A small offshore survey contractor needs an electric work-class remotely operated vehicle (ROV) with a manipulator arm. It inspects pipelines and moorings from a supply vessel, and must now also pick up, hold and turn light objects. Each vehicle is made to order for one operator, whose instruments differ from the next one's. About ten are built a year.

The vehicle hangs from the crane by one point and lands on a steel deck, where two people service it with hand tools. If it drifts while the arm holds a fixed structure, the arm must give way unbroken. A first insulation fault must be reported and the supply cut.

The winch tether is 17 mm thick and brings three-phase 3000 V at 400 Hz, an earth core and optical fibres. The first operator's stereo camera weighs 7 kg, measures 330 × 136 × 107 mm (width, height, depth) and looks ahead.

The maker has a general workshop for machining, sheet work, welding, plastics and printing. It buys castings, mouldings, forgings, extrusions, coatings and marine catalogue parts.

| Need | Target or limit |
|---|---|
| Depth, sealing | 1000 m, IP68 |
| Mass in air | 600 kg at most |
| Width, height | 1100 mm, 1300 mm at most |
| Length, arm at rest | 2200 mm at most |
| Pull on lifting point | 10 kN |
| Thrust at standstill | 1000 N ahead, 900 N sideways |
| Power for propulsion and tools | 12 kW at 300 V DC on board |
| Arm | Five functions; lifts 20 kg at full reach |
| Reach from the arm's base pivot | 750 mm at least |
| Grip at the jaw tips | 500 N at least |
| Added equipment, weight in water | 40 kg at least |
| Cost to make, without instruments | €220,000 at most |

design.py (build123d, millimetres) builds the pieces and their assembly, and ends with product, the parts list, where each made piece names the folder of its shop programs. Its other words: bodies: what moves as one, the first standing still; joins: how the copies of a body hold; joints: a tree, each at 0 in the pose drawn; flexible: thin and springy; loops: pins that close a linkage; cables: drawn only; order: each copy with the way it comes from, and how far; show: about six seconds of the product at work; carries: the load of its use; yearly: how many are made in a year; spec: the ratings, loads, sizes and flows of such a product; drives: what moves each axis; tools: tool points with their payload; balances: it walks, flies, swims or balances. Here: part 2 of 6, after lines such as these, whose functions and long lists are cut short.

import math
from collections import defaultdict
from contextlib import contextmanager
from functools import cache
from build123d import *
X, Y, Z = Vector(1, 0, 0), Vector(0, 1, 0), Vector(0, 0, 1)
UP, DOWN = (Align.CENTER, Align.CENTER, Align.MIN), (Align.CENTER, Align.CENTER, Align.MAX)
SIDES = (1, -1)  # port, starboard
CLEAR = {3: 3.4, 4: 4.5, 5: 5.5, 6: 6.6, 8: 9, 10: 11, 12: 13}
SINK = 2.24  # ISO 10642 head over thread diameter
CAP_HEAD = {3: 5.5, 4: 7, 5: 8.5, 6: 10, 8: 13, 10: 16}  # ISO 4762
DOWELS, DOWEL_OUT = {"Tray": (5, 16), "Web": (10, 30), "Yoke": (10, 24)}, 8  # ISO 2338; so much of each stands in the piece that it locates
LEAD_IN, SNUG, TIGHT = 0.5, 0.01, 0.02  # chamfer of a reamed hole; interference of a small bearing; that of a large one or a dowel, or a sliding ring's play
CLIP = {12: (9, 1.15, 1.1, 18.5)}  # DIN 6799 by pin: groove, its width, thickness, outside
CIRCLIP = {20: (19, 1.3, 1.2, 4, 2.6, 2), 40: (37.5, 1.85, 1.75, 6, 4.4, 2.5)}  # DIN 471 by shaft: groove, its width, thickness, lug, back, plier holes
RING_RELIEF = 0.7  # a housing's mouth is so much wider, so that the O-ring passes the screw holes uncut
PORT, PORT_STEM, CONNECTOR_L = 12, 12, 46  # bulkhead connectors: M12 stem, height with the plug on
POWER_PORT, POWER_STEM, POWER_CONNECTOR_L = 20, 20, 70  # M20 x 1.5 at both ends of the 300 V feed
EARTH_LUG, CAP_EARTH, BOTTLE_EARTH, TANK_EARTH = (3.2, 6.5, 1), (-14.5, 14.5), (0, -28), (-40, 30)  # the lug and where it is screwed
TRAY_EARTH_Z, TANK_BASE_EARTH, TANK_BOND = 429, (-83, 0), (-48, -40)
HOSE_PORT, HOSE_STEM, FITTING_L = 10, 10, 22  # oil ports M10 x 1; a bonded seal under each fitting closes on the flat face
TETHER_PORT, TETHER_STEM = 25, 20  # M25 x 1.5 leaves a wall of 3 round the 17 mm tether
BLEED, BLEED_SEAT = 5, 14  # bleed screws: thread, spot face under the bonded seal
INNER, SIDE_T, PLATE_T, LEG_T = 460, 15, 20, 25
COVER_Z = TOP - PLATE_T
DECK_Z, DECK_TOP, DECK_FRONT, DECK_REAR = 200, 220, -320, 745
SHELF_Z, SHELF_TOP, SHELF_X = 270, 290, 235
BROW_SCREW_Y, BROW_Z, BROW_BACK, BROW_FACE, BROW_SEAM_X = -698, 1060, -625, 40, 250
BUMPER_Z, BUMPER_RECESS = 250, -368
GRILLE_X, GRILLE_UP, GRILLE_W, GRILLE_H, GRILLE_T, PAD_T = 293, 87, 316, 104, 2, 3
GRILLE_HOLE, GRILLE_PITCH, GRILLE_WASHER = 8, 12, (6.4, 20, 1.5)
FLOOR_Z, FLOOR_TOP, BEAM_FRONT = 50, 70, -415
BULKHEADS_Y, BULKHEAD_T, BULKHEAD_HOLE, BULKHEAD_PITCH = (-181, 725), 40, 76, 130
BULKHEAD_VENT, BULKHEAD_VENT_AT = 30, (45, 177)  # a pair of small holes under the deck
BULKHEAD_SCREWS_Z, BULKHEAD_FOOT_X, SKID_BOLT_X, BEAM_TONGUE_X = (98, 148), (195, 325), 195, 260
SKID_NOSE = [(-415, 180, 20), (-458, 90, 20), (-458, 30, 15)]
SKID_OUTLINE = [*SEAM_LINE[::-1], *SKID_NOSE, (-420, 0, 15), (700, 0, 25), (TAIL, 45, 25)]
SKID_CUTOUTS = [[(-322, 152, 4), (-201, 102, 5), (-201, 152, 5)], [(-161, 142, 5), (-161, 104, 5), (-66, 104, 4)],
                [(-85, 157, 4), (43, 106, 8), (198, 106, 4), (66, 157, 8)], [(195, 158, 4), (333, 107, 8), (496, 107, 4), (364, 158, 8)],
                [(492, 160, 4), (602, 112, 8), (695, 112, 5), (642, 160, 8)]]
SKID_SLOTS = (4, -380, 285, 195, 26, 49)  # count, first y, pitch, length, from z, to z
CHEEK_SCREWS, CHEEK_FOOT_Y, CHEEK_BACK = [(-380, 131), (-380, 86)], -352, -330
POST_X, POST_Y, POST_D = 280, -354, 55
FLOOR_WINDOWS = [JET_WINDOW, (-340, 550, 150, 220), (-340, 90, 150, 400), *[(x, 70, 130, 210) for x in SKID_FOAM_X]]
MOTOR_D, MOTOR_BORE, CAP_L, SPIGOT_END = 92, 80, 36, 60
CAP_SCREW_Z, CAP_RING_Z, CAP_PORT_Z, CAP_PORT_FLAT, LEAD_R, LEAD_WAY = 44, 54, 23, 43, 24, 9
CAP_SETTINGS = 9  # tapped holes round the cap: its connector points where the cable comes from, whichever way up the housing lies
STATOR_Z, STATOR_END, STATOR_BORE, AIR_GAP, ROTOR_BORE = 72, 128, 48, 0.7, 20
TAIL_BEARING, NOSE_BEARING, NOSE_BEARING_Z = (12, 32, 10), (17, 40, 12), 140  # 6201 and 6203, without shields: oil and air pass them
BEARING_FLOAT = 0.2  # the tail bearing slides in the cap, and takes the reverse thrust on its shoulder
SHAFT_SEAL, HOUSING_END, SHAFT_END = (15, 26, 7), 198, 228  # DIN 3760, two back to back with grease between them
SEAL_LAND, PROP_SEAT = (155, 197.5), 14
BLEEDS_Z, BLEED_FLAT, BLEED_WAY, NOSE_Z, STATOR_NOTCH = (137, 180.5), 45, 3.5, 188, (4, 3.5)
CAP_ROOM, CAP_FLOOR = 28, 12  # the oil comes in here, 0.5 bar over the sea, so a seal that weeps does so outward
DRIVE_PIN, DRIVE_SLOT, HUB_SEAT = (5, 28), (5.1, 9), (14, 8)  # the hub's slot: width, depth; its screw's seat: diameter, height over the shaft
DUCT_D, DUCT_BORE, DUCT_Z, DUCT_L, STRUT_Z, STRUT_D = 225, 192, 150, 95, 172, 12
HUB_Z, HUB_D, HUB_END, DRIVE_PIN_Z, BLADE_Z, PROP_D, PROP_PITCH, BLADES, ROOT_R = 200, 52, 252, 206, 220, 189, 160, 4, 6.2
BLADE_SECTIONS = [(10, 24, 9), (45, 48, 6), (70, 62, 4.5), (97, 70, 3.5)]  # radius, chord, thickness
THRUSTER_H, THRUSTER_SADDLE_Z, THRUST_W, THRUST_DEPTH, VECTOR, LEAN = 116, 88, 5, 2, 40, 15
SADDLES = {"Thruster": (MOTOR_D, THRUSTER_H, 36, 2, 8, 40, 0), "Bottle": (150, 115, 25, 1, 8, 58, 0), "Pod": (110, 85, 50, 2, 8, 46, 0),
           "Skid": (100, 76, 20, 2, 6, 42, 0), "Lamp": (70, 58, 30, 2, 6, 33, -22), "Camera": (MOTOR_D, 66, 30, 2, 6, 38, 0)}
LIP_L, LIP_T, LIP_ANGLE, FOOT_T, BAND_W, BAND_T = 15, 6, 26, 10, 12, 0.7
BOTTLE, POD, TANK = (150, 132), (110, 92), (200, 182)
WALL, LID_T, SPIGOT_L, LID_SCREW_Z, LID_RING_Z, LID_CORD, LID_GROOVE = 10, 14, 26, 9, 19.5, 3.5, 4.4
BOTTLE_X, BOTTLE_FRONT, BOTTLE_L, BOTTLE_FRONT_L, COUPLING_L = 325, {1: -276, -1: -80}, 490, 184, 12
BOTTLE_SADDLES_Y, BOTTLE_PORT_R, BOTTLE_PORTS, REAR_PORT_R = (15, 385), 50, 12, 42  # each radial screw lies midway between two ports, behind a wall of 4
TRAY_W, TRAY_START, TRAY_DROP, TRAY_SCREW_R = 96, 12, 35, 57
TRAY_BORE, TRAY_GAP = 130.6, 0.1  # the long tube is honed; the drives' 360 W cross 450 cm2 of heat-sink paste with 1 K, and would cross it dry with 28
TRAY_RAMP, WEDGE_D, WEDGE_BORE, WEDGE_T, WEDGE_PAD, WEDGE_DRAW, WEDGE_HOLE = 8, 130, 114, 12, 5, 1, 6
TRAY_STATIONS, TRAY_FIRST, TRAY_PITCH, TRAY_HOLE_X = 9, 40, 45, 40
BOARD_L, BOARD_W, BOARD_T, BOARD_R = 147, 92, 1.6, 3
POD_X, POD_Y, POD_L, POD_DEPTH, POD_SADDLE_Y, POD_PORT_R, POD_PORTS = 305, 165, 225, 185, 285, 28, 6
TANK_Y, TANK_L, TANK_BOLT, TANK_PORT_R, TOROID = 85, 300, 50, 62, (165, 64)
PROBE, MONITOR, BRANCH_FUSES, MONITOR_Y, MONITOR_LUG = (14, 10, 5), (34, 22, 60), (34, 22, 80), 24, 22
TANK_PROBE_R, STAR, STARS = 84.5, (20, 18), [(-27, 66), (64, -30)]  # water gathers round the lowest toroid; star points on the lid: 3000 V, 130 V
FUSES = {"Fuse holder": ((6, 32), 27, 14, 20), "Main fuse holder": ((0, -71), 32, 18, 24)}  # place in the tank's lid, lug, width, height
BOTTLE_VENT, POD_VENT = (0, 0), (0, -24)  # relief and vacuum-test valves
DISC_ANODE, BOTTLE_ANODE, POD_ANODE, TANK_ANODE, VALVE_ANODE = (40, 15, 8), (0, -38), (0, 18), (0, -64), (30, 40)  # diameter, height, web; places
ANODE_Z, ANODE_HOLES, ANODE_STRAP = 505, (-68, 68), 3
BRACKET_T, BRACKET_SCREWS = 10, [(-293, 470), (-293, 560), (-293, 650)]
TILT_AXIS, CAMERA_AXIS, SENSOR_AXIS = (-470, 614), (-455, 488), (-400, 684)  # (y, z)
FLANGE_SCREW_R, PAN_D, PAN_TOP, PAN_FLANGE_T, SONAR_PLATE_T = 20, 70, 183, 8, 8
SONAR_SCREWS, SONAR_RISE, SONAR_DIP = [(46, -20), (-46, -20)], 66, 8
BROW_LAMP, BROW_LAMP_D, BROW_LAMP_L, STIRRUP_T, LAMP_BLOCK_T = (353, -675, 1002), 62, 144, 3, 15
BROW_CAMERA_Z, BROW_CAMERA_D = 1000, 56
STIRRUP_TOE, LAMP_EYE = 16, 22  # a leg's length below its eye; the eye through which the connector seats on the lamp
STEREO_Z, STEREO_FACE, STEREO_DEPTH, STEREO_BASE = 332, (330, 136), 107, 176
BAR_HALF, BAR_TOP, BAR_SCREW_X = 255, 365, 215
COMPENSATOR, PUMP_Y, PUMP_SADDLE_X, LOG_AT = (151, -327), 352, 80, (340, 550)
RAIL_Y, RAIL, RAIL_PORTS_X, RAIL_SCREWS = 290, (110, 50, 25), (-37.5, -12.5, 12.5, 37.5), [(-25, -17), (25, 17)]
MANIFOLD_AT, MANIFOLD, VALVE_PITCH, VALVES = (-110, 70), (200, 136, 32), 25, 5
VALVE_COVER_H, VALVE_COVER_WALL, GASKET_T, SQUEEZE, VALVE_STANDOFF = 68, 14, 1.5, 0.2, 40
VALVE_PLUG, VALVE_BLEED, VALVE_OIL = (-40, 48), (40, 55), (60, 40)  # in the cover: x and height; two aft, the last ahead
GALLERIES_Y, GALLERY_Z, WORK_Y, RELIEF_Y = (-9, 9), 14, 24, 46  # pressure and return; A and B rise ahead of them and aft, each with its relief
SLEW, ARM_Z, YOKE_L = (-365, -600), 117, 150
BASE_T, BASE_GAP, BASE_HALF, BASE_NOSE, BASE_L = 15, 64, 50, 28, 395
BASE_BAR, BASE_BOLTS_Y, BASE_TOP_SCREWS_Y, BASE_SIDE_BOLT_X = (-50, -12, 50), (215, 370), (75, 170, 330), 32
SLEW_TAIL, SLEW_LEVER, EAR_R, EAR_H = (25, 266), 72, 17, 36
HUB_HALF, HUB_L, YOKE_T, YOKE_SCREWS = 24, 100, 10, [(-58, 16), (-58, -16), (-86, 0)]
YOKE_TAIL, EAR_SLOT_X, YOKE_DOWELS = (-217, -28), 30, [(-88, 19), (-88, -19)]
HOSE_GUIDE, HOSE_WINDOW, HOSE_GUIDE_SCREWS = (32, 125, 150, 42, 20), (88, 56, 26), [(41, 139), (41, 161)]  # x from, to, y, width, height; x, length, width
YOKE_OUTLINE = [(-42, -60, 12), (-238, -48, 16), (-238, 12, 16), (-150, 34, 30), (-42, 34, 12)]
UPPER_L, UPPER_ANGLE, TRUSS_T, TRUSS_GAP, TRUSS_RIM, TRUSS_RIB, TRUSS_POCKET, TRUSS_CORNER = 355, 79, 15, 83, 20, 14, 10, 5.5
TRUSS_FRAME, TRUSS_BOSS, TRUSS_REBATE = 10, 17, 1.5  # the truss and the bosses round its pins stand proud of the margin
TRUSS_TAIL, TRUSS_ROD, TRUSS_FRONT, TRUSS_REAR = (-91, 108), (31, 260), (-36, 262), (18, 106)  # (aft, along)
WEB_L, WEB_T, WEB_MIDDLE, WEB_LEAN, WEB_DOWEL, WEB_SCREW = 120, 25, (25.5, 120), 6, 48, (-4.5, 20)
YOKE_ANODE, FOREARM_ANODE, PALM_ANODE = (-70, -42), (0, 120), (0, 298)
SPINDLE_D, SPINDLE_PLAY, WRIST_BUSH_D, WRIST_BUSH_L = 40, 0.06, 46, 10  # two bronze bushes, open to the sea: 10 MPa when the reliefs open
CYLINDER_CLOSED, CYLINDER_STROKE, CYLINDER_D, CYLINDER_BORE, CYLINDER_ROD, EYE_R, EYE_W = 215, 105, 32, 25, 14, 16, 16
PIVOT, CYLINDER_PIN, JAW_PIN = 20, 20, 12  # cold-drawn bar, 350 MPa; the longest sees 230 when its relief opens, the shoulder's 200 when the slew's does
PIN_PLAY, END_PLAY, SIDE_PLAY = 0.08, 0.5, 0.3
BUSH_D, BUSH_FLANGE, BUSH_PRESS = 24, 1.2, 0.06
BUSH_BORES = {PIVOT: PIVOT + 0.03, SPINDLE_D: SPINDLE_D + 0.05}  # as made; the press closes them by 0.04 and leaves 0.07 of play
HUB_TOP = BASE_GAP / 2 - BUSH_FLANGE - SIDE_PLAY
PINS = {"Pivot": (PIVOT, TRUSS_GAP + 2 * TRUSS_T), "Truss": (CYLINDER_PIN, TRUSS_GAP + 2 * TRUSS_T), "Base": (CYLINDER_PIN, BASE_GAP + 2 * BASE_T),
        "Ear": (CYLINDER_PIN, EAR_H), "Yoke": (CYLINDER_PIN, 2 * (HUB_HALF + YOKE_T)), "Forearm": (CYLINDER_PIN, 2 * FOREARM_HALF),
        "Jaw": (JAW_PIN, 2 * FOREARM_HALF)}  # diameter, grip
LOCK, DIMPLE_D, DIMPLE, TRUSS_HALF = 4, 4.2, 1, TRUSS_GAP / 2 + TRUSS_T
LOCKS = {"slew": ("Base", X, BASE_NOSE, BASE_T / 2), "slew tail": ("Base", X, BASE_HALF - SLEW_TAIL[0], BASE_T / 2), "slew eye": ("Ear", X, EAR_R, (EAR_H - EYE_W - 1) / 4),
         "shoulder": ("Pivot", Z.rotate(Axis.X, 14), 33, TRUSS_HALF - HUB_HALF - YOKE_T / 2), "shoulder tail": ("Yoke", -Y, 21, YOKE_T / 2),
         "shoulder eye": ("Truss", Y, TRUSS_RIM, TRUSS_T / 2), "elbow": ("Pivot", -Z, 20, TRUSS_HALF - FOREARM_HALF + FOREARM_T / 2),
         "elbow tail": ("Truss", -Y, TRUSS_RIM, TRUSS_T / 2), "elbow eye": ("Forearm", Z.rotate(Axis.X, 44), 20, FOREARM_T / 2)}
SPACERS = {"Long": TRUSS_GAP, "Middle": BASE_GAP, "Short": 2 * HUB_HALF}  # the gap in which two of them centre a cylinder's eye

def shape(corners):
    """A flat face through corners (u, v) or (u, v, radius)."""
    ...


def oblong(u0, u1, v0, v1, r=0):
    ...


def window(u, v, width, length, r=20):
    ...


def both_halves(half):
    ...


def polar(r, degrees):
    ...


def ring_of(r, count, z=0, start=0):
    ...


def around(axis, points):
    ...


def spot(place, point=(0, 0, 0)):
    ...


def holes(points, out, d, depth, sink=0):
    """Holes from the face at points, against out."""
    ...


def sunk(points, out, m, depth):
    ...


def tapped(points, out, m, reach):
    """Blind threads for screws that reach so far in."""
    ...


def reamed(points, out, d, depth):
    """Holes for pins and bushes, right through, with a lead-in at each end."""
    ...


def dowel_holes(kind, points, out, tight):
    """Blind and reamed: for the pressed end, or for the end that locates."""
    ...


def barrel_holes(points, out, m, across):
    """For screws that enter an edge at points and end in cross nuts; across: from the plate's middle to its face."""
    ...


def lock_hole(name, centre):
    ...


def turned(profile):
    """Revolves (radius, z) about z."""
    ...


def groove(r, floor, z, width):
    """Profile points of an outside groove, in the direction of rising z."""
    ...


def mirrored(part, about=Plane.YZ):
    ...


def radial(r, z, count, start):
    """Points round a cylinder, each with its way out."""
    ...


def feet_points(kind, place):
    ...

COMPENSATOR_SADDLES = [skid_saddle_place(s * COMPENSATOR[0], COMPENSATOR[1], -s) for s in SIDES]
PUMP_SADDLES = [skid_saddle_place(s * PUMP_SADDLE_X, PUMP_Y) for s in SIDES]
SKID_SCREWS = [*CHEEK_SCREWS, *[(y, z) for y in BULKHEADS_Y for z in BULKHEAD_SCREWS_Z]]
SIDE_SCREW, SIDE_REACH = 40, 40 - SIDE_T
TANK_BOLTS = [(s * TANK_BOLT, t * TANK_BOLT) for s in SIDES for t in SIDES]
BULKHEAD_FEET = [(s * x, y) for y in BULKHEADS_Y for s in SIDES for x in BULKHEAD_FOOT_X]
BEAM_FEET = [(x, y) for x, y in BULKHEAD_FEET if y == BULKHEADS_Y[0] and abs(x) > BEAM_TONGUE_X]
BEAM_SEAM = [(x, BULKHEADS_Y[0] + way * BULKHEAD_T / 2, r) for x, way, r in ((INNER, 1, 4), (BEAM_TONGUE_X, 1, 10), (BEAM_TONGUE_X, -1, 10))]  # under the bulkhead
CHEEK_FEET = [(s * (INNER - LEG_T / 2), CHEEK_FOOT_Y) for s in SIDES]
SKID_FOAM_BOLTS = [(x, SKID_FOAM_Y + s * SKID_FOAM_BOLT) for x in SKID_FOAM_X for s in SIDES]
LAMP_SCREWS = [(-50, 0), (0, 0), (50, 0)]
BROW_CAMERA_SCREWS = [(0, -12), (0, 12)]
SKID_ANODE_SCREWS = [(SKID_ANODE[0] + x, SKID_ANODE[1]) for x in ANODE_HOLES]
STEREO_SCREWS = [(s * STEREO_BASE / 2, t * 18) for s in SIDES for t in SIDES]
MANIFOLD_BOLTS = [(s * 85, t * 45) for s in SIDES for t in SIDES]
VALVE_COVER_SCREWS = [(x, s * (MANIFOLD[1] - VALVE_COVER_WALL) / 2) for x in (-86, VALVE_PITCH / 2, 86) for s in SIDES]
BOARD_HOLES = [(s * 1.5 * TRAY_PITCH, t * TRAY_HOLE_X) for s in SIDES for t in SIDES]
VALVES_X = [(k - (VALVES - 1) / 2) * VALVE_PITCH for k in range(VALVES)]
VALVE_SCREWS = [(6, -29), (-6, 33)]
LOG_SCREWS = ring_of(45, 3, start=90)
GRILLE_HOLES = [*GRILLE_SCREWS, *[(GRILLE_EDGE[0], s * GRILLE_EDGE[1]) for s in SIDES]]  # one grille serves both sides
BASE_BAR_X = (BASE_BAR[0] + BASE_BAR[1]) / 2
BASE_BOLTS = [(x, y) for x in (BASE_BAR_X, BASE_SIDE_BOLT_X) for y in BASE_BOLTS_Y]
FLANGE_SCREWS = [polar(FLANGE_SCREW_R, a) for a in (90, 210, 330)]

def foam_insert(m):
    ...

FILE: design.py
def make_foam_insert_m8():
    return foam_insert(8)


def make_grille():
    across, high = int(GRILLE_W / GRILLE_PITCH) - 1, int(GRILLE_H / GRILLE_PITCH) - 1
    grid = [p.position for p in GridLocations(GRILLE_PITCH, GRILLE_PITCH, across, high).local_locations]
    with BuildPart() as grille:
        with BuildSketch():
            RectangleRounded(GRILLE_W, GRILLE_H, 8)
            with Locations(*[p for p in grid if all((p - Vector(s)).length > GRILLE_PITCH for s in GRILLE_HOLES)]):
                Circle(GRILLE_HOLE / 2, mode=Mode.SUBTRACT)
            with Locations(*GRILLE_HOLES):
                Circle(CLEAR[6] / 2, mode=Mode.SUBTRACT)
        extrude(amount=GRILLE_T)
    return grille.part


def make_grille_pad():
    with BuildPart() as pad:
        with BuildSketch():
            RectangleRounded(GRILLE_W, GRILLE_H, 8)
            with Locations(*GRILLE_HOLES):
                Circle(CLEAR[6] / 2, mode=Mode.SUBTRACT)
        extrude(amount=PAD_T)
    return pad.part


# ---------------------------------------------------------------- Skid
@cache
def make_skid_side_port():
    count, first, pitch, length, low, high = SKID_SLOTS
    with BuildPart() as plate:
        with BuildSketch(Plane.YZ):
            add(shape(SKID_OUTLINE))
            add([shape(c) for c in SKID_CUTOUTS], mode=Mode.SUBTRACT)
            with Locations(*[(first + k * pitch, 0) for k in range(count)]):
                add(shape([(-6, high, 4), (35, low, 6), (length - 25, low, 6), (length + 4, high, 4)]), mode=Mode.SUBTRACT)
        extrude(amount=SIDE_T)
        sunk([(SIDE_T, *p) for p in SKID_SCREWS], X, 6, SIDE_T)
    return plate.part


def make_skid_side_starboard():
    return mirrored(make_skid_side_port())


def make_skid_cheek():
    with BuildPart() as cheek:
        with BuildSketch(Plane.YZ):
            add(shape([(CHEEK_BACK, FLOOR_TOP), (CHEEK_BACK, SKID_NOSE[0][1], 5), SKID_NOSE[0][:2], SKID_NOSE[1], (SKID_NOSE[1][0], FLOOR_TOP)]))
        extrude(amount=LEG_T / 2, both=True)
        holes([(LEG_T / 2, *p) for p in CHEEK_SCREWS], X, 6, LEG_T)
        barrel_holes([(0, CHEEK_FOOT_Y, FLOOR_TOP)], -Z, 6, X * (LEG_T / 2))
    return cheek.part


def make_skid_beam():
    with BuildPart() as beam:
        with BuildSketch():
            add(shape(both_halves([(INNER, BEAM_FRONT, 4), *BEAM_SEAM])))
            add([window(0, -305, 150, 140), window(370, -265, 100, 80)], mode=Mode.SUBTRACT)
            with Locations(Vector(SLEW) + Vector(SLEW_TAIL)):
                Circle(17, mode=Mode.SUBTRACT)  # room for the slew cylinder's pin
        extrude(amount=PLATE_T)
        sunk([(*p, 0) for p in CHEEK_FEET], -Z, 6, PLATE_T)
        sunk([(*p, 0) for p in BEAM_FEET] + [(s * POST_X, POST_Y, 0) for s in SIDES], -Z, 8, PLATE_T)
        holes([(SLEW[0] + x, SLEW[1] + y, 0) for x, y in BASE_BOLTS], -Z, CLEAR[10], PLATE_T)
        holes([(p.X, p.Y, 0) for place in COMPENSATOR_SADDLES for p in feet_points("Skid", place)], -Z, 6, PLATE_T)
        tapped([(*p, PLATE_T) for p in SKID_ANODE_SCREWS], Z, 5, 12 - ANODE_STRAP)
    return beam.part


def make_skid_floor():
    with BuildPart() as floor:
        with BuildSketch():
            add(shape(both_halves([(INNER, DECK_REAR, 4), *BEAM_SEAM])))
            add([window(*w) for w in FLOOR_WINDOWS], mode=Mode.SUBTRACT)
            with Locations(LOG_AT):
                Circle(35, mode=Mode.SUBTRACT)  # the velocity log looks down here
        extrude(amount=PLATE_T)
        sunk([(*p, 0) for p in around(MANIFOLD_AT, MANIFOLD_BOLTS) + around(LOG_AT, LOG_SCREWS)], -Z, 6, PLATE_T)
        sunk([(*p, 0) for p in SKID_FOAM_BOLTS + BULKHEAD_FEET if p not in BEAM_FEET], -Z, 8, PLATE_T)
        holes([(p.X, p.Y, 0) for place in PUMP_SADDLES for p in feet_points("Skid", place)], -Z, 6, PLATE_T)
    return floor.part


def make_skid_bulkhead():
    """The arm's 4.9 kN at full stall come up through one cross nut: 8 MPa on the polyethylene."""
    with BuildPart() as bulkhead:
        with BuildSketch(Plane.XZ):
            add(oblong(-INNER, INNER, FLOOR_TOP, DECK_Z))
            with Locations((0, (FLOOR_TOP + DECK_Z) / 2)), GridLocations(BULKHEAD_PITCH, 0, 7, 1):
                Circle(BULKHEAD_HOLE / 2, mode=Mode.SUBTRACT)
            with Locations(*both_halves([BULKHEAD_VENT_AT])):
                Circle(BULKHEAD_VENT / 2, mode=Mode.SUBTRACT)
        extrude(amount=BULKHEAD_T / 2, both=True)
        for s in SIDES:
            tapped([(s * INNER, 0, z) for z in BULKHEAD_SCREWS_Z], X * s, 6, SIDE_REACH)
            barrel_holes([(s * x, 0, FLOOR_TOP) for x in BULKHEAD_FOOT_X], -Z, 8, Y * (BULKHEAD_T / 2))
            barrel_holes([(s * SKID_BOLT_X, 0, DECK_Z)], Z, 8, Y * (BULKHEAD_T / 2))
    return bulkhead.part


def make_skid_post():
    r, length = POST_D / 2, BUMPER_Z - FLOOR_TOP
    with BuildPart() as post:
        turned([(0, 0), (r - 1, 0), (r, 1), (r, length - 1), (r - 1, length), (0, length)])
        tapped([(0, 0, 0)], -Z, 8, 20)
        tapped([(0, 0, length)], Z, 8, 20)
    return post.part


# ---------------------------------------------------------------- Saddles and band clamps. z is the axis of what they hold, the foot lies at -y
def saddle(kind):
    d, height, t, lips, m, offset, shift = SADDLES[kind]
    r = d / 2
    waist, toe, foot = round(polar(r + LIP_T, LIP_ANGLE)[1] + 3), offset + m + 2, FOOT_T - height
    near = [(waist, -height)] if shift else [(toe, -height), (toe, foot, 2), (waist, foot, 6.5)]
    with BuildPart() as piece:
        with BuildSketch():
            add(shape([(shift - toe, -height), *near, (waist, 0), (-waist, 0), (-waist, foot, 6.5), (shift - toe, foot, 2)]))
            Circle(r, mode=Mode.SUBTRACT)
            if height - r > 50:
                add(oblong(8 - waist, waist - 8, foot + 2, -r - 14, 7), mode=Mode.SUBTRACT)
        extrude(amount=t / 2, both=True)
        with BuildSketch(Plane.XY.offset(-t / 2 - LIP_L * (lips - 1))):
            add(lip_section(r))
        extrude(amount=t + LIP_L * lips)
        holes([(shift + s * offset, foot, 0) for s in SIDES], Y, CLEAR[m], FOOT_T)
        if shift:
            holes([(shift + offset, 0, 0)], Y, CAP_HEAD[m] + 2, -foot)
    return piece.part


def make_thruster_saddle():
    with BuildPart() as piece:
        add(saddle("Thruster"))
        with Locations((0, -MOTOR_D / 2, 0)):
            Box(30, 2 * (THRUST_DEPTH - 0.1), THRUST_W - 0.2)  # rib that takes the thrust in the housing's bare groove, and bonds the two
    return piece.part


def make_bottle_saddle():
    return saddle("Bottle")


def make_pod_saddle():
    return saddle("Pod")


def make_skid_saddle():
    return saddle("Skid")


def make_lamp_saddle():
    return saddle("Lamp")


def make_camera_saddle():
    return saddle("Camera")


def lip_section(r):
    """The curved shelf that a band clamp draws against the housing."""
    with BuildSketch() as lip:
        Circle(r + LIP_T)
        Circle(r, mode=Mode.SUBTRACT)
        add(shape([(0, 0), polar(3 * r, -90 - LIP_ANGLE), polar(3 * r, -90 + LIP_ANGLE)]), mode=Mode.INTERSECT)
    return lip.sketch


def band_line(r, more):
    """Round the housing and under the lip."""
    leave = LIP_ANGLE + math.degrees(math.acos(r / (r + LIP_T)))
    with BuildSketch() as band:
        with BuildLine():
            ThreePointArc(polar(r + more, leave - 90), (0, r + more), polar(r + more, -90 - leave))
            ThreePointArc(polar(r + LIP_T + more, -90 - LIP_ANGLE), (0, -r - LIP_T - more), polar(r + LIP_T + more, LIP_ANGLE - 90))
            for s in SIDES:
                Line(polar(r + more, s * leave - 90), polar(r + LIP_T + more, s * LIP_ANGLE - 90))
        make_face()
    return band.sketch


@cache
def make_band_clamp(d):
    r = d / 2
    with BuildPart() as band:
        extrude(band_line(r, BAND_T), amount=BAND_W / 2, both=True)
        with Locations(Rot(0, 0, -10) * Pos(r + 3.5, 0, 0)):
            Box(7, 13, BAND_W)  # worm housing
            Cylinder(2.5, 22, rotation=(90, 0, 0))
        extrude(band_line(r, 0), amount=BAND_W, both=True, mode=Mode.SUBTRACT)
    return band.part


# ---------------------------------------------------------------- Thrusters
CAP_SCREWS, STRUTS = radial(MOTOR_D / 2 - 0.3, CAP_SCREW_Z, 3, 30), radial(DUCT_D / 2 - 0.3, STRUT_Z, 4, 45)


def make_thruster_housing():
    r, bore, seat, seal = MOTOR_D / 2, MOTOR_BORE / 2, (NOSE_BEARING[1] - SNUG) / 2, SHAFT_SEAL[1] / 2
    seat_end, seal_z = NOSE_BEARING_Z + NOSE_BEARING[2], HOUSING_END - 2 * SHAFT_SEAL[2] - 1
    with BuildPart() as housing:
        turned([(bore + RING_RELIEF + 0.5, CAP_L), (r - 0.5, CAP_L), (r, CAP_L + 0.5), *groove(r, r - THRUST_DEPTH, THRUSTER_SADDLE_Z, THRUST_W),
                (r, NOSE_Z), (HUB_D / 2 + 2, HOUSING_END), (seal + 0.5, HOUSING_END),
                (seal, HOUSING_END - 1), (seal, seal_z), (seal - 2, seal_z), (seal - 2, seat_end + 2), (seat - 2.5, seat_end + 2), (seat - 2.5, seat_end),
                (seat, seat_end), (seat, NOSE_BEARING_Z + 0.5), (seat + 0.5, NOSE_BEARING_Z), (bore - 2, NOSE_BEARING_Z), (bore - 2, STATOR_END),
                (bore, STATOR_END), (bore, CAP_SCREW_Z + 6), (bore + RING_RELIEF, CAP_SCREW_Z + 4), (bore + RING_RELIEF, CAP_L + 1)])
        for point, out in CAP_SCREWS:
            sunk([point], out, 4, 7)
            holes([Vector(point) + out], out, SINK * 4, 1)
        for point, out in radial(r, STRUT_Z, 4, 45):
            tapped([point], out, 5, 14)
        holes([(0, -r, z) for z in BLEEDS_Z], -Y, BLEED_SEAT, r - BLEED_FLAT)
        tapped([(0, -BLEED_FLAT, z) for z in BLEEDS_Z], -Y, BLEED, BLEED)
        holes([(0, -r, BLEEDS_Z[1])], -Y, BLEED_WAY, r)
    return housing.part


def make_thruster_cap():
    r, spigot, seat = MOTOR_D / 2, MOTOR_BORE / 2 - 0.04, (TAIL_BEARING[1] + TIGHT) / 2
    seat_z, room, pilot = SPIGOT_END - TAIL_BEARING[2] - BEARING_FLOAT, CAP_ROOM / 2, spigot + RING_RELIEF
    with BuildPart() as cap:
        turned([(4, 0), (r, 0, 11), (r, CAP_L), (pilot, CAP_L), (pilot, CAP_SCREW_Z + 3.5), (spigot, CAP_SCREW_Z + 4.5),
                *groove(spigot, spigot - 2.4, CAP_RING_Z, 4), (spigot, SPIGOT_END - 1), (spigot - 0.6, SPIGOT_END), (seat + 0.5, SPIGOT_END),
                (seat, SPIGOT_END - 0.5), (seat, seat_z), (room, seat_z), (room, CAP_FLOOR), (4, CAP_FLOOR)])
        for s in SIDES:
            holes([(0, s * r, CAP_PORT_Z)], Y * s, 22, r - CAP_PORT_FLAT)
        holes([(0, r, CAP_PORT_Z)], Y, PORT, 21)
        holes([(0, r, CAP_PORT_Z)], Y, 9.5, r)
        holes([(0, -CAP_PORT_FLAT, CAP_PORT_Z)], -Y, HOSE_PORT, 13)  # oil from the rail; the plug in the middle drains it
        holes([(0, -r, CAP_PORT_Z)], -Y, 5, r)
        holes([(0, LEAD_R, SPIGOT_END)], Z, LEAD_WAY, SPIGOT_END - CAP_PORT_Z)  # way for the oil and the stator's leads
        tapped([(*CAP_EARTH, SPIGOT_END)], Z, 3, 5)
        for point, out in radial(pilot, CAP_SCREW_Z, CAP_SETTINGS, 30):
            tapped([point], out, 4, 7)
    return cap.part


def make_thruster_shaft():
    tail, nose, rotor = (TAIL_BEARING[0] + SNUG) / 2, (NOSE_BEARING[0] + SNUG) / 2, ROTOR_BORE / 2 - 0.02
    start, land, seat = SPIGOT_END - TAIL_BEARING[2], SHAFT_SEAL[0] / 2, PROP_SEAT / 2
    with BuildPart() as shaft:
        turned([(0, start), (tail - 0.5, start), (tail, start + 0.5), (tail, SPIGOT_END), (tail + 2.5, SPIGOT_END), (tail + 2.5, STATOR_Z - 3), (rotor, STATOR_Z - 1),
                (rotor, STATOR_END), (rotor + 2, STATOR_END), (rotor + 2, NOSE_BEARING_Z - 6), (nose + 2.5, NOSE_BEARING_Z - 4), (nose + 2.5, NOSE_BEARING_Z),
                (nose, NOSE_BEARING_Z), (nose, SEAL_LAND[0] - 2), (land, SEAL_LAND[0]), (land, SEAL_LAND[1]), (seat, SEAL_LAND[1] + 2),
                (seat, SHAFT_END - 2.5), (seat - 1, SHAFT_END), (0, SHAFT_END)])
        tapped([(0, 0, SHAFT_END)], Z, 6, 11)
        holes([(seat, 0, DRIVE_PIN_Z)], X, DRIVE_PIN[0] - TIGHT, PROP_SEAT)
    return shaft.part


def make_duct():
    r, bore, end = DUCT_D / 2, DUCT_BORE / 2, DUCT_Z + DUCT_L
    with BuildPart() as duct:
        turned([(bore + 7, DUCT_Z, 5), (r, DUCT_Z, 4), (r, STRUT_Z + 14, 80), (bore + 8, end, 2), (bore + 2, end, 2), (bore, end - 12, 40), (bore, DUCT_Z + 11, 15)])
        for point, out in STRUTS:
            sunk([point], out, 5, r - bore + 1)
            holes([Vector(point) + out], out, SINK * 5, 1)
    return duct.part


def make_duct_strut():
    r = STRUT_D / 2
    length = round(math.sqrt((DUCT_BORE / 2) ** 2 - r ** 2) - MOTOR_D / 2, 1)
    with BuildPart() as strut:
        Cylinder(r, length, align=UP)
        holes([(0, 0, length)], Z, CLEAR[5], length)
    return strut.part


def blade_section(chord, thick):
    """An oval, which thrusts alike both ways."""
    points = [(u * chord / 2, v * thick / 2) for u, v, _ in ring_of(1, 8, start=-90)]
    return Face(Wire(Edge.make_spline(points, periodic=True, parameters=list(range(len(points) + 1)))))


@cache
def make_propeller_right():
    """A blade's root sees 21 MPa at rated torque and 37 at the peak."""
    with BuildPart() as blade:
        for r, chord, thick in BLADE_SECTIONS:
            with BuildSketch(Plane.YZ.offset(r)), Locations(Pos(0, BLADE_Z) * Rot(0, 0, math.degrees(math.atan2(PROP_PITCH, 2 * math.pi * r)))):
                add(blade_section(chord, thick))
        loft()
        Cylinder(PROP_D / 2, HUB_END, align=UP, mode=Mode.INTERSECT)
    with BuildPart() as propeller:
        turned([(0, HUB_Z), (HUB_D / 2, HUB_Z), (HUB_D / 2, HUB_END, 3), (0, HUB_END)])
        with PolarLocations(0, BLADES, start_angle=45):
            add(blade.part)
        fillet([e for e in propeller.edges(Select.NEW) if e.geom_type == GeomType.BSPLINE], ROOT_R)
        holes([(0, 0, HUB_Z)], -Z, PROP_SEAT + 0.05, SHAFT_END - HUB_Z, PROP_SEAT + 2 * LEAD_IN)
        with BuildSketch(Plane.XY.offset(HUB_Z)):
            SlotCenterToCenter(DRIVE_PIN[1], DRIVE_SLOT[0])  # takes the drive pin and keeps it in
        extrude(amount=DRIVE_SLOT[1], mode=Mode.SUBTRACT)
        holes([(0, 0, HUB_END)], Z, CLEAR[6], HUB_END - SHAFT_END)
        holes([(0, 0, HUB_END)], Z, HUB_SEAT[0], HUB_END - SHAFT_END - HUB_SEAT[1])
    return propeller.part


def make_propeller_left():
    return mirrored(make_propeller_right())


def make_stator():
    r, bore = MOTOR_BORE / 2 - 0.03, STATOR_BORE / 2
    with BuildPart() as stator:
        turned([(bore, STATOR_Z), (r, STATOR_Z), (r, STATOR_END), (bore, STATOR_END)])
    return stator.part


def make_windings():
    with BuildPart() as windings:
        for z0, z1 in ((STATOR_Z - 8, STATOR_Z), (STATOR_END, STATOR_END + 9)):
            turned([(STATOR_BORE / 2 + 1, z0, 2), (MOTOR_BORE / 2 - 4, z0, 2), (MOTOR_BORE / 2 - 4, z1, 2), (STATOR_BORE / 2 + 1, z1, 2)])
        turned([(STATOR_BORE / 2 + 4, STATOR_Z), (MOTOR_BORE / 2 - 7, STATOR_Z), (MOTOR_BORE / 2 - 7, STATOR_END), (STATOR_BORE / 2 + 4, STATOR_END)])
        with PolarLocations(0, 12), Locations((MOTOR_BORE / 2 - 11, 0, STATOR_Z)):
            Box(14, 6, STATOR_END - STATOR_Z, align=UP, mode=Mode.SUBTRACT)  # the stack's teeth
    return windings.part

def make_stator_stack():
    with BuildPart() as stack:
        add(make_stator())
        add(make_windings(), mode=Mode.SUBTRACT)
        with Locations((0, -MOTOR_BORE / 2, STATOR_Z)):
            Box(STATOR_NOTCH[0], 2 * STATOR_NOTCH[1], STATOR_END - STATOR_Z, align=UP, mode=Mode.SUBTRACT)
    return stack.part


def make_ring(bore, outside, length, z=0):
    with BuildPart() as ring:
        turned([(bore / 2, z), (outside / 2, z), (outside / 2, z + length), (bore / 2, z + length)])
    return ring.part


def make_rotor():
    return make_ring(ROTOR_BORE, STATOR_BORE - 2 * AIR_GAP, STATOR_END - STATOR_Z, STATOR_Z)


# ---------------------------------------------------------------- Pressure housings. A lid's shoulder lies on z = 0 and its spigot points to +z
def lid_screws(r, z):
    return radial(r, z, 4, 45)


def spigot(size, z=0, way=1):
    """Profile points of a spigot with its O-ring groove, from the shoulder to the tip."""
    r = size[1] / 2 - 0.05
    points = [(r + RING_RELIEF, 0), (r + RING_RELIEF, LID_SCREW_Z + 4), (r, LID_SCREW_Z + 5), *groove(r, r - 0.78 * LID_CORD, LID_RING_Z, LID_GROOVE),
              (r, SPIGOT_L - 1.5), (r - 0.8, SPIGOT_L)]
    return [(a, z + way * b) for a, b in points]


def mouth(size, z, way, bore=0):
    """Profile points of a tube's end, from the outside edge to the plain bore."""
    r, seal = size[0] / 2, size[1] / 2
    points = [(r, 0.5), (r - 0.5, 0), (seal + RING_RELIEF + 0.5, 0), (seal + RING_RELIEF, 1), (seal + RING_RELIEF, LID_SCREW_Z + 4.5), (seal, LID_SCREW_Z + 6.5),
              (seal, SPIGOT_L + 1), (bore / 2 or r - WALL, SPIGOT_L + 3)]
    return [(a, z + way * b) for a, b in points]


def wall_screws(size, z):
    for point, out in lid_screws(size[0] / 2 - 0.3, z):
        sunk([point], out, 5, WALL)
        holes([Vector(point) + out], out, SINK * 5, 1)


def spigot_screws(size, z):
    for point, out in lid_screws(size[1] / 2 - 0.05 + RING_RELIEF, z):
        tapped([point], out, 5, 8)


def lid(size, ports=(), blind=(), outside=()):
    """ports: (points, diameter) right through; blind: (points, thread, reach) from the inside; outside: the same from the sea."""
    r = size[0] / 2
    with BuildPart() as piece:
        turned([(0, -LID_T), (r - 2, -LID_T), (r, 2 - LID_T), (r, 0), *spigot(size), (0, SPIGOT_L)])
        spigot_screws(size, LID_SCREW_Z)
        for points, d in ports:
            holes([(*p[:2], -LID_T) for p in points], -Z, d, LID_T + SPIGOT_L)
        for points, m, reach in blind:
            tapped([(*p[:2], SPIGOT_L) for p in points], Z, m, reach)
        for points, m, reach in outside:
            tapped([(*p, -LID_T) for p in points], -Z, m, reach)
    return piece.part


def tube(size, length, bore=0):
    with BuildPart() as piece:
        turned([*mouth(size, 0, 1, bore)[::-1], *mouth(size, length, -1, bore)])
        for z in (LID_SCREW_Z, length - LID_SCREW_Z):
            wall_screws(size, z)
    return piece.part


BOTTLE_PLUGS = [*ring_of(BOTTLE_PORT_R, BOTTLE_PORTS), (0, 0, 0)]
POD_PLUGS = ring_of(POD_PORT_R, POD_PORTS, start=30)
TANK_PLUGS = [(*polar(TANK_PORT_R, a), 0) for a in (0, 90, 180)]
TANK_OIL_PORT, TANK_BLEED = polar(TANK_PORT_R, 45), polar(TANK_PORT_R, 135)
REAR_PLUGS = [(*polar(REAR_PORT_R, a), 0) for a in (45, 90, 135)]
TRAY_L, TRAY_SCREWS = BOTTLE_L - 2 * SPIGOT_L, [polar(TRAY_SCREW_R, -90 + s * 25) for s in SIDES]
TRAY_DOWELS = [polar(TRAY_SCREW_R, -90 + s * 10) for s in SIDES]
FUSE_SCREWS = {name: around(place, [(s * lug, 0) for s in SIDES]) for name, (place, lug, _, _) in FUSES.items()}
RECTIFIER_SCREWS, MONITOR_SCREWS = [(s * 35, -44) for s in SIDES], [(s * MONITOR_LUG, MONITOR_Y) for s in SIDES]


def make_bottle_tube():
    return tube(BOTTLE, BOTTLE_L, TRAY_BORE)


def make_bottle_front_tube():
    return tube(BOTTLE, BOTTLE_FRONT_L)


def make_bottle_coupling():
    r = BOTTLE[0] / 2
    with BuildPart() as coupling:
        turned([(r - 25, -SPIGOT_L), *spigot(BOTTLE, 0, -1)[::-1], (r, 0), (r, COUPLING_L), *spigot(BOTTLE, COUPLING_L), (r - 25, COUPLING_L + SPIGOT_L)])
        for z in (-LID_SCREW_Z, COUPLING_L + LID_SCREW_Z):
            spigot_screws(BOTTLE, z)
        holes([(*p, -SPIGOT_L) for p in TRAY_SCREWS], -Z, CLEAR[5], COUPLING_L + 2 * SPIGOT_L)
        dowel_holes("Tray", [(*p, COUPLING_L + SPIGOT_L) for p in TRAY_DOWELS], Z, tight=True)
    return coupling.part


def make_connector_lid():
    return lid(BOTTLE, ports=[(BOTTLE_PLUGS, PORT)], blind=[([BOTTLE_EARTH, *MONITOR_SCREWS], 3, 5)])


def make_power_lid():
    return lid(BOTTLE, ports=[(BOTTLE_PLUGS[:-1], PORT), (BOTTLE_PLUGS[-1:], POWER_PORT)], blind=[([BOTTLE_EARTH, *MONITOR_SCREWS], 3, 5)])


def make_rear_lid():
    return lid(BOTTLE, ports=[([*REAR_PLUGS, BOTTLE_VENT], PORT)], outside=[([BOTTLE_ANODE], 5, 8)])


def make_pod_lid():
    return lid(POD, ports=[(POD_PLUGS, PORT)], blind=[([(0, 0)], 8, 12)])


def make_pod_cup():
    r = POD[0] / 2
    with BuildPart() as cup:
        turned([(0, POD_DEPTH), (r - WALL, POD_DEPTH), *mouth(POD, 0, 1)[::-1], (r, POD_L, 12), (0, POD_L)])
        wall_screws(POD, LID_SCREW_Z)
        holes([(*POD_VENT, POD_L)], Z, PORT, POD_L - POD_DEPTH)
        tapped([(*POD_ANODE, POD_L)], Z, 5, 8)
    return cup.part


def make_tank_tube():
    return tube(TANK, TANK_L)


def make_tank_base():
    return lid(TANK, blind=[([(0, 0)], 10, 18), ([TANK_BASE_EARTH], 3, 5)], outside=[(TANK_BOLTS, 8, 20)])


def make_tank_lid():
    return lid(TANK, ports=[(TANK_PLUGS[:-1], PORT), (TANK_PLUGS[-1:], POWER_PORT), ([(0, 0)], TETHER_PORT), ([TANK_OIL_PORT, TANK_BLEED], HOSE_PORT)],
               blind=[(RECTIFIER_SCREWS + STARS, 5, 11), ([TANK_EARTH, *sum(FUSE_SCREWS.values(), [])], 3, 5)],
               outside=[([TANK_ANODE], 5, 8), ([TANK_BOND], 3, 5)])


def tray_holes():
    return [(s * TRAY_HOLE_X, TRAY_FIRST + k * TRAY_PITCH) for k in range(TRAY_STATIONS) for s in SIDES]


def make_tray():
    """A bar whose round back leads the heat into the tube. z is the bottle's axis, from the rear lid to the coupling; the rear end has a ramp for the wedge."""
    with BuildPart() as tray:
        with BuildSketch(Plane.XY.offset(TRAY_START)):
            Circle(TRAY_BORE / 2 - TRAY_GAP)
            add(oblong(-TRAY_W / 2, TRAY_W / 2, -BOTTLE[0], -TRAY_DROP), mode=Mode.INTERSECT)
        extrude(amount=TRAY_L - TRAY_START)
        chamfer(tray.faces().sort_by(Axis.Z)[0].edges().sort_by(Axis.Y)[-1], TRAY_RAMP)
        tapped([(*p, TRAY_START) for p in TRAY_SCREWS], -Z, 5, 10)
        tapped([(*p, TRAY_L) for p in TRAY_SCREWS], Z, 5, 16)
        dowel_holes("Tray", [(*p, TRAY_L) for p in TRAY_DOWELS], Z, tight=False)
        tapped([(x, -TRAY_DROP, z) for x, z in [*tray_holes(), (0, TRAY_EARTH_Z)]], Y, 3, 7)
    return tray.part


WEDGE_Z = TRAY_START - WEDGE_DRAW - WEDGE_PAD
WEDGE_FOOT = (-TRAY_DROP - TRAY_RAMP - WEDGE_DRAW, WEDGE_Z + WEDGE_PAD)  # of its ramp: y, z


def make_tray_wedge():
    """Drawn where it lies on the tray, risen against the crown of the tube."""
    (foot, pad), face, rise = WEDGE_FOOT, WEDGE_Z + WEDGE_T, (TRAY_BORE - WEDGE_D) / 2
    head = foot + face - pad
    with BuildSketch() as opening:
        with Locations((0, rise)):
            Circle(WEDGE_BORE / 2)
        add(oblong(-WEDGE_D, WEDGE_D, -WEDGE_D, -TRAY_DROP), mode=Mode.SUBTRACT)
        fillet(opening.vertices().group_by(Axis.Y)[0], 8)
    with BuildPart() as wedge:
        with BuildSketch(Plane.XY.offset(WEDGE_Z)):
            with Locations((0, rise)):
                Circle(WEDGE_D / 2)
            add(opening.sketch, mode=Mode.SUBTRACT)
        extrude(amount=WEDGE_T)
        with BuildSketch(Plane.YZ):
            add(shape([(-WEDGE_D, pad), (foot, pad), (head, face), (-WEDGE_D, face)]))
        extrude(amount=WEDGE_D, both=True, mode=Mode.SUBTRACT)
        holes([(*p, pad) for p in TRAY_SCREWS], Z, WEDGE_HOLE, WEDGE_PAD)
    return wedge.part


def make_node_board():
    with BuildPart() as board:
        with BuildSketch():
            RectangleRounded(BOARD_L, BOARD_W, BOARD_R)
            with Locations(*BOARD_HOLES):
                Circle(1.6, mode=Mode.SUBTRACT)
        extrude(amount=BOARD_T)
    return board.part


# ---------------------------------------------------------------- Instrument mounts
def make_instrument_bracket():
    with BuildPart() as bracket:
        with BuildSketch(Plane.YZ):
            add(shape([(-275, 454, 8), (-275, 672, 8), (-372, 716, 15), (-432, 716, 25), (-432, 655, 10), (-505, 650, 28), (-505, 578, 28), (-335, 578, 20),
                       (-335, 500, 20), (-420, 522, 15), (-490, 522, 28), (-490, 454, 28)]))
        extrude(amount=BRACKET_T)
        holes([(BRACKET_T, *p) for p in BRACKET_SCREWS], X, CLEAR[8], BRACKET_T)
        sunk([(BRACKET_T, *p) for axis in (TILT_AXIS, CAMERA_AXIS, SENSOR_AXIS) for p in around(axis, FLANGE_SCREWS)], X, 6, BRACKET_T)
    return bracket.part


def make_sonar_plate():
    with BuildPart() as plate:
        with BuildSketch():
            add(oblong(-56, 56, -36, 36, 14))
        extrude(amount=SONAR_PLATE_T)
        sunk([(*p, SONAR_PLATE_T) for p in FLANGE_SCREWS], Z, 6, SONAR_PLATE_T)
        holes([(*p, SONAR_PLATE_T) for p in SONAR_SCREWS], Z, CLEAR[6], SONAR_PLATE_T)
    return plate.part


def stirrup(gap, drop, width, roof_holes, eyes):
    """A U of sheet that hangs from z = 0; eyes: the hole in the -x and in the +x leg, drop below the roof."""
    t, half, low = STIRRUP_T, gap / 2, -drop - STIRRUP_TOE
    with BuildPart() as piece:
        with BuildSketch(Plane.XZ):
            add(shape(both_halves([(half, -t, t), (half, low), (half + t, low), (half + t, 0, 2 * t)])))
        extrude(amount=width / 2, both=True)
        holes([(*p, 0) for p in roof_holes], Z, CLEAR[6], t)
        for s, d in zip((-1, 1), eyes):
            holes([(s * (half + t), 0, -drop)], X * s, d, t)
    return piece.part


LAMP_STIRRUP = (BROW_LAMP_L, BROW_Z - LAMP_BLOCK_T - BROW_LAMP[2], 40, LAMP_SCREWS, (LAMP_EYE, CLEAR[6]))
CAMERA_STIRRUP = (BROW_CAMERA_D + 4, COVER_Z - BROW_CAMERA_Z, 45, BROW_CAMERA_SCREWS, (CLEAR[6], CLEAR[6]))


def make_lamp_stirrup():
    return stirrup(*LAMP_STIRRUP)


def make_lamp_block():
    with BuildPart() as block:
        with BuildSketch():
            RectangleRounded(BROW_LAMP_L, 50, 4)
        extrude(amount=-LAMP_BLOCK_T)
        holes([(*p, 0) for p in LAMP_SCREWS], Z, CLEAR[6], LAMP_BLOCK_T)
    return block.part


def make_camera_stirrup():
    return stirrup(*CAMERA_STIRRUP)


def make_camera_bar():
    with BuildPart() as bar:
        with BuildSketch(Plane.XZ):
            add(shape(both_halves([(BAR_HALF, SHELF_TOP), (BAR_HALF, BAR_TOP, 12)])))
            with Locations((0, STEREO_Z)):
                Circle(16, mode=Mode.SUBTRACT)  # the camera's connector passes here
        extrude(amount=PLATE_T / 2, both=True)
        holes([(x, PLATE_T / 2, STEREO_Z + z) for x, z in STEREO_SCREWS], Y, CLEAR[6], PLATE_T)
        tapped([(s * BAR_SCREW_X, 0, SHELF_TOP) for s in SIDES], -Z, 8, 20)
    return bar.part


# ---------------------------------------------------------------- Valve pack
def make_valve_manifold():
    length, width, height = MANIFOLD
    with BuildPart() as block:
        with BuildSketch():
            RectangleRounded(length, width, 8)
        extrude(amount=height)
        for y in GALLERIES_Y:  # pressure and return, each plugged at one end
            holes([(length / 2, y, GALLERY_Z)], X, HOSE_PORT - 1, length)
            for end in SIDES:
                holes([(end * length / 2, y, GALLERY_Z)], X * end, HOSE_PORT, 13)
            holes([(x, y, height) for x in VALVES_X], Z, 4.5, height - GALLERY_Z)
        for s in SIDES:  # one row of hoses on each long face leaves a spanner 10 between the hexagons
            holes([(x, s * width / 2, GALLERY_Z) for x in VALVES_X], Y * s, HOSE_PORT, 13)
            holes([(x, s * width / 2, GALLERY_Z) for x in VALVES_X], Y * s, 7, width / 2 - WORK_Y + 3)
            holes([(x, s * RELIEF_Y, height) for x in VALVES_X], Z, HOSE_PORT, 13)
            holes([(x, s * y, height) for x in VALVES_X for y in (WORK_Y, RELIEF_Y)], Z, 4.5, height - GALLERY_Z)
        tapped([(x + u, v, height) for x in VALVES_X for u, v in VALVE_SCREWS], Z, 4, 7)
        tapped([(*p, height) for p in BOARD_HOLES], Z, 3, 6)
        tapped([(*p, height) for p in VALVE_COVER_SCREWS], Z, 5, 11)
        tapped([(*p, 0) for p in MANIFOLD_BOLTS], -Z, 6, 10)
    return block.part


def valve_rim():
    with BuildSketch() as rim:
        RectangleRounded(*MANIFOLD[:2], 8)
        RectangleRounded(MANIFOLD[0] - 2 * VALVE_COVER_WALL, MANIFOLD[1] - 2 * VALVE_COVER_WALL, 9, mode=Mode.SUBTRACT)
    return rim.sketch


def make_valve_cover():
    with BuildPart() as cover:
        extrude(valve_rim(), amount=VALVE_COVER_H - 5)
        with BuildSketch(Plane.XY.offset(VALVE_COVER_H - 5)):
            RectangleRounded(*MANIFOLD[:2], 8)
        extrude(amount=5)
        holes([(*p, VALVE_COVER_H) for p in VALVE_COVER_SCREWS], Z, CLEAR[6], VALVE_COVER_H)
        for (x, z), side, d in ((VALVE_PLUG, 1, PORT), (VALVE_BLEED, 1, HOSE_PORT), (VALVE_OIL, -1, HOSE_PORT)):
            holes([(x, side * MANIFOLD[1] / 2, z)], Y * side, d, VALVE_COVER_WALL)
        tapped([(MANIFOLD[0] / 2, *VALVE_ANODE)], X, 5, 8)
    return cover.part


def make_valve_gasket():
    with BuildPart() as gasket:
        extrude(valve_rim(), amount=GASKET_T)
        holes([(*p, GASKET_T) for p in VALVE_COVER_SCREWS], Z, CLEAR[5], GASKET_T)
    return gasket.part


def make_oil_rail():
    """Shares one compensator's oil among the seven thrusters."""
    length, width, height = RAIL
    with BuildPart() as rail:
        Box(length, width, height, align=UP)
        holes([(length / 2, 0, height / 2)], X, 8.5, length)
        holes([(x, width / 2, height / 2) for x in RAIL_PORTS_X], Y, 5, width)
        for s in SIDES:
            holes([(s * length / 2, 0, height / 2)], X * s, HOSE_PORT, 13)
            holes([(x, s * width / 2, height / 2) for x in RAIL_PORTS_X], Y * s, HOSE_PORT, 13)
        holes([(*p, height) for p in RAIL_SCREWS], Z, CLEAR[6], height)
    return rail.part


# ---------------------------------------------------------------- Arm. Base and yoke are drawn about the slew axis, at its mid-height
def base_plate_section():
    with BuildSketch() as plate:
        add(shape(both_halves([(BASE_NOSE, -BASE_NOSE, BASE_NOSE - 0.5), (BASE_NOSE, 22, 15), (BASE_HALF, 44, 10), (BASE_HALF, BASE_L, 10)])))
        add(window(14, 130, 36, 110, 12), mode=Mode.SUBTRACT)
    return plate.sketch


def base_plate_blank():
    extrude(base_plate_section(), amount=BASE_T)
    reamed([(0, 0, BASE_T), (*SLEW_TAIL, BASE_T)], Z, CYLINDER_PIN, BASE_T)


def make_base_lower_plate():
    with BuildPart() as plate:
        base_plate_blank()
        holes([(*p, BASE_T) for p in BASE_BOLTS if p[0] == BASE_BAR_X], Z, CLEAR[10], BASE_T)
        holes([(*p, BASE_T) for p in BASE_BOLTS if p[0] != BASE_BAR_X], Z, 10, BASE_T)
        sunk([(BASE_BAR_X, y, 0) for y in BASE_TOP_SCREWS_Y], -Z, 10, BASE_T)
    return plate.part


def make_base_upper_plate():
    with BuildPart() as plate:
        base_plate_blank()
        sunk([(BASE_BAR_X, y, BASE_T) for y in BASE_TOP_SCREWS_Y], Z, 10, BASE_T)
        holes([(*p, BASE_T) for p in HOSE_GUIDE_SCREWS], Z, 6, BASE_T)
        lock_hole("slew", (0, 0, BASE_T / 2))
        lock_hole("slew tail", (*SLEW_TAIL, BASE_T / 2))
    return plate.part


def make_hose_guide():
    start, end, y, width, height = HOSE_GUIDE
    with BuildPart() as guide:
        with BuildSketch():
            add(oblong(start, end, y - width / 2, y + width / 2, 5))
            add(window(HOSE_WINDOW[0], y, *HOSE_WINDOW[1:], 8), mode=Mode.SUBTRACT)
        extrude(amount=height)
        holes([(*p, height) for p in HOSE_GUIDE_SCREWS], Z, CLEAR[6], height)
    return guide.part


def make_base_bar():
    with BuildPart() as bar:
        with BuildSketch():
            add(oblong(BASE_BAR[0], BASE_BAR[1], BASE_BAR[2], BASE_L - 10))
        extrude(amount=BASE_GAP / 2, both=True)
        for s in SIDES:
            tapped([(BASE_BAR_X, y, s * BASE_GAP / 2) for y in BASE_TOP_SCREWS_Y], Z * s, 10, 20)
        tapped([(BASE_BAR_X, y, -BASE_GAP / 2) for y in BASE_BOLTS_Y], -Z, 10, 25)
    return bar.part


def make_yoke_hub():
    with BuildPart() as hub:
        with BuildSketch():
            add(shape(both_halves([(HUB_HALF, -HUB_L, 3), (HUB_HALF, HUB_HALF, 9)])))
        extrude(amount=HUB_TOP, both=True)
        with BuildSketch():
            add(shape([(0, -EAR_R - 12), (HUB_HALF, -EAR_R - 12), (HUB_HALF, -EAR_R, 7), (SLEW_LEVER + EAR_R, -EAR_R, EAR_R - 0.5),
                       (SLEW_LEVER + EAR_R, EAR_R, EAR_R - 0.5), (HUB_HALF, HUB_HALF, 20), (0, HUB_HALF)]))
        extrude(amount=EAR_H / 2, both=True)
        with Locations((EAR_SLOT_X, 0, 0)):
            Box(SLEW_LEVER, 4 * EAR_R, EYE_W + 1, align=(Align.MIN, Align.CENTER, Align.CENTER), mode=Mode.SUBTRACT)
        reamed([(0, 0, HUB_TOP)], Z, BUSH_D, 2 * HUB_TOP)
        reamed([(SLEW_LEVER, 0, EAR_H / 2)], Z, CYLINDER_PIN, EAR_H)
        holes([(HUB_HALF, *p) for p in YOKE_SCREWS], X, 8, 2 * HUB_HALF)
        for s in SIDES:
            dowel_holes("Yoke", [(s * HUB_HALF, *p) for p in YOKE_DOWELS], X * s, tight=True)
        lock_hole("slew eye", (SLEW_LEVER, 0, EAR_H / 2 - LOCKS["slew eye"][3]))
    return hub.part


@cache
def yoke_cheek():
    """Its two dowels take the shoulder's moment, 6 kN each at the peak, and 15 kN when the slew gives way with the elbow raised."""
    with BuildPart() as cheek:
        with BuildSketch(Plane.YZ):
            add(shape(YOKE_OUTLINE))
        extrude(amount=YOKE_T)
        reamed([(YOKE_T, -YOKE_L, 0)], X, PIVOT, YOKE_T)
        reamed([(YOKE_T, *YOKE_TAIL)], X, CYLINDER_PIN, YOKE_T)
        reamed([(YOKE_T, *p) for p in YOKE_DOWELS], X, DOWELS["Yoke"][0] + TIGHT, YOKE_T)
        sunk([(YOKE_T, *p) for p in YOKE_SCREWS], X, 8, YOKE_T)
    return cheek.part


def make_yoke_cheek_port():
    with BuildPart() as cheek:
        add(yoke_cheek())
        lock_hole("shoulder", (YOKE_T / 2, -YOKE_L, 0))
        lock_hole("shoulder tail", (YOKE_T / 2, *YOKE_TAIL))
    return cheek.part


def make_yoke_cheek_starboard():
    with BuildPart() as cheek:
        add(mirrored(yoke_cheek()))
        holes([(0, *YOKE_ANODE)], X, 5, YOKE_T)
    return cheek.part


WEB = Pos(0, *WEB_MIDDLE) * Rot(-WEB_LEAN, 0, 0)  # in the upper arm
WEB_SCREWS = [(WEB_SCREW[0], s * WEB_SCREW[1]) for s in SIDES]


@cache
def truss_plate():
    shoulder, elbow = (0, 0), (0, UPPER_L)
    bays = [(shoulder, TRUSS_REAR, TRUSS_TAIL), (TRUSS_TAIL, TRUSS_REAR, TRUSS_FRONT), (TRUSS_FRONT, TRUSS_REAR, TRUSS_ROD), (TRUSS_FRONT, TRUSS_ROD, elbow)]
    chords, pins = shape([shoulder, TRUSS_REAR, TRUSS_ROD, elbow, TRUSS_TAIL]), (shoulder, TRUSS_ROD, elbow, TRUSS_TAIL)
    with BuildPart() as plate:
        with BuildSketch(Plane.YZ):
            add(chords)
            offset(amount=TRUSS_RIM)
        extrude(amount=TRUSS_T - TRUSS_REBATE)
        with BuildSketch(Plane.YZ):
            add(chords)
            offset(amount=TRUSS_FRAME)
            with Locations(*pins):
                Circle(TRUSS_BOSS)
            offset(amount=TRUSS_CORNER)
            offset(amount=-TRUSS_CORNER)
        extrude(amount=TRUSS_T)
        for bay in bays:
            with BuildSketch(Plane.YZ.offset(TRUSS_T)):
                add(shape(bay))
                offset(amount=-TRUSS_RIB / 2, kind=Kind.INTERSECTION)
                with Locations(*pins):
                    Circle(TRUSS_BOSS, mode=Mode.SUBTRACT)
                offset(amount=-TRUSS_CORNER)
                offset(amount=TRUSS_CORNER)
            extrude(amount=-TRUSS_POCKET, mode=Mode.SUBTRACT)
        reamed([(TRUSS_T, *p) for p in (shoulder, elbow)], X, BUSH_D, TRUSS_T)
        reamed([(TRUSS_T, *p) for p in (TRUSS_TAIL, TRUSS_ROD)], X, CYLINDER_PIN, TRUSS_T)
        sunk([spot(WEB, (TRUSS_T, *p)) for p in WEB_SCREWS], X, 6, TRUSS_T)
        dowel_holes("Web", [spot(WEB, (0, 0, s * WEB_DOWEL)) for s in SIDES], -X, tight=False)
    return plate.part


def make_truss_plate_port():
    with BuildPart() as plate:
        add(truss_plate())
        lock_hole("shoulder eye", (TRUSS_T / 2, *TRUSS_ROD))
        lock_hole("elbow tail", (TRUSS_T / 2, *TRUSS_TAIL))
    return plate.part


def make_truss_plate_starboard():
    return mirrored(truss_plate())


def make_truss_web():
    with BuildPart() as web:
        Box(TRUSS_GAP, WEB_T, WEB_L)
        tapped([(0, WEB_T / 2, 0)], Y, 5, 8)
        for s in SIDES:
            tapped([(s * TRUSS_GAP / 2, *p) for p in WEB_SCREWS], X * s, 6, 15)
            dowel_holes("Web", [(s * TRUSS_GAP / 2, 0, t * WEB_DOWEL) for t in SIDES], X * s, tight=True)
    return web.part


def bush(bore, seat, length, lead=0):
    """Pressed in; its flange lies against the next link, which keeps it there. lead: a ramp for O-rings that pass through it."""
    r, entry = (seat + BUSH_PRESS) / 2, [(bore / 2 + lead, BUSH_FLANGE), (bore / 2, BUSH_FLANGE - 3 * lead)] if lead else [(bore / 2, BUSH_FLANGE)]
    with BuildPart() as piece:
        turned([*entry, (bore / 2, -length), (r - 0.4, -length), (r, 1 - length), (r, 0), (r + 4, 0), (r + 4, BUSH_FLANGE)])
    return piece.part


def make_pivot_bush():
    """For slew, shoulder and elbow."""
    return bush(BUSH_BORES[PIVOT], BUSH_D, TRUSS_T)


def make_wrist_bush():
    return bush(BUSH_BORES[SPINDLE_D], WRIST_BUSH_D, WRIST_BUSH_L, lead=0.6)


def pin(kind):
    """The head stands on z = 0; the groove takes its clip, and a dimple its set screw."""
    d, grip = PINS[kind]
    r, (root, width, *_) = (d - PIN_PLAY) / 2, (CLIP | CIRCLIP)[d]
    end = -grip - END_PLAY - 4.5
    with BuildPart() as piece:
        turned([(0, end), (r - 0.8, end), (r, end + 0.8), *groove(r, root / 2, -grip - END_PLAY - width / 2, width), (r, 0), (d / 2 + 2, 0), (d / 2 + 2, 2.5),
                (d / 2 + 1.5, 3), (0, 3)])
        for depth in {depth for used, _, _, depth in LOCKS.values() if used == kind}:
            holes([(r, 0, -depth)], X, DIMPLE_D, DIMPLE)
    return piece.part


def make_jaw_pin():
    return pin("Jaw")


def make_pivot_pin():
    return pin("Pivot")


def make_truss_pin():
    return pin("Truss")


def make_base_pin():
    return pin("Base")


def make_ear_pin():
    return pin("Ear")


def make_yoke_pin():
    return pin("Yoke")


def make_forearm_pin():
    return pin("Forearm")


def make_eye_spacer(kind):
    return make_ring(CYLINDER_PIN + 0.5, 26, (SPACERS[kind] - EYE_W) / 2 - SIDE_PLAY)


def make_long_spacer():
    return make_eye_spacer("Long")


def make_middle_spacer():
    return make_eye_spacer("Middle")


def make_short_spacer():
    return make_eye_spacer("Short")


def make_shoulder_spacer():
    return make_ring(PIVOT + 0.5, BUSH_D + 8, TRUSS_GAP / 2 - BUSH_FLANGE - SIDE_PLAY - HUB_HALF - YOKE_T)
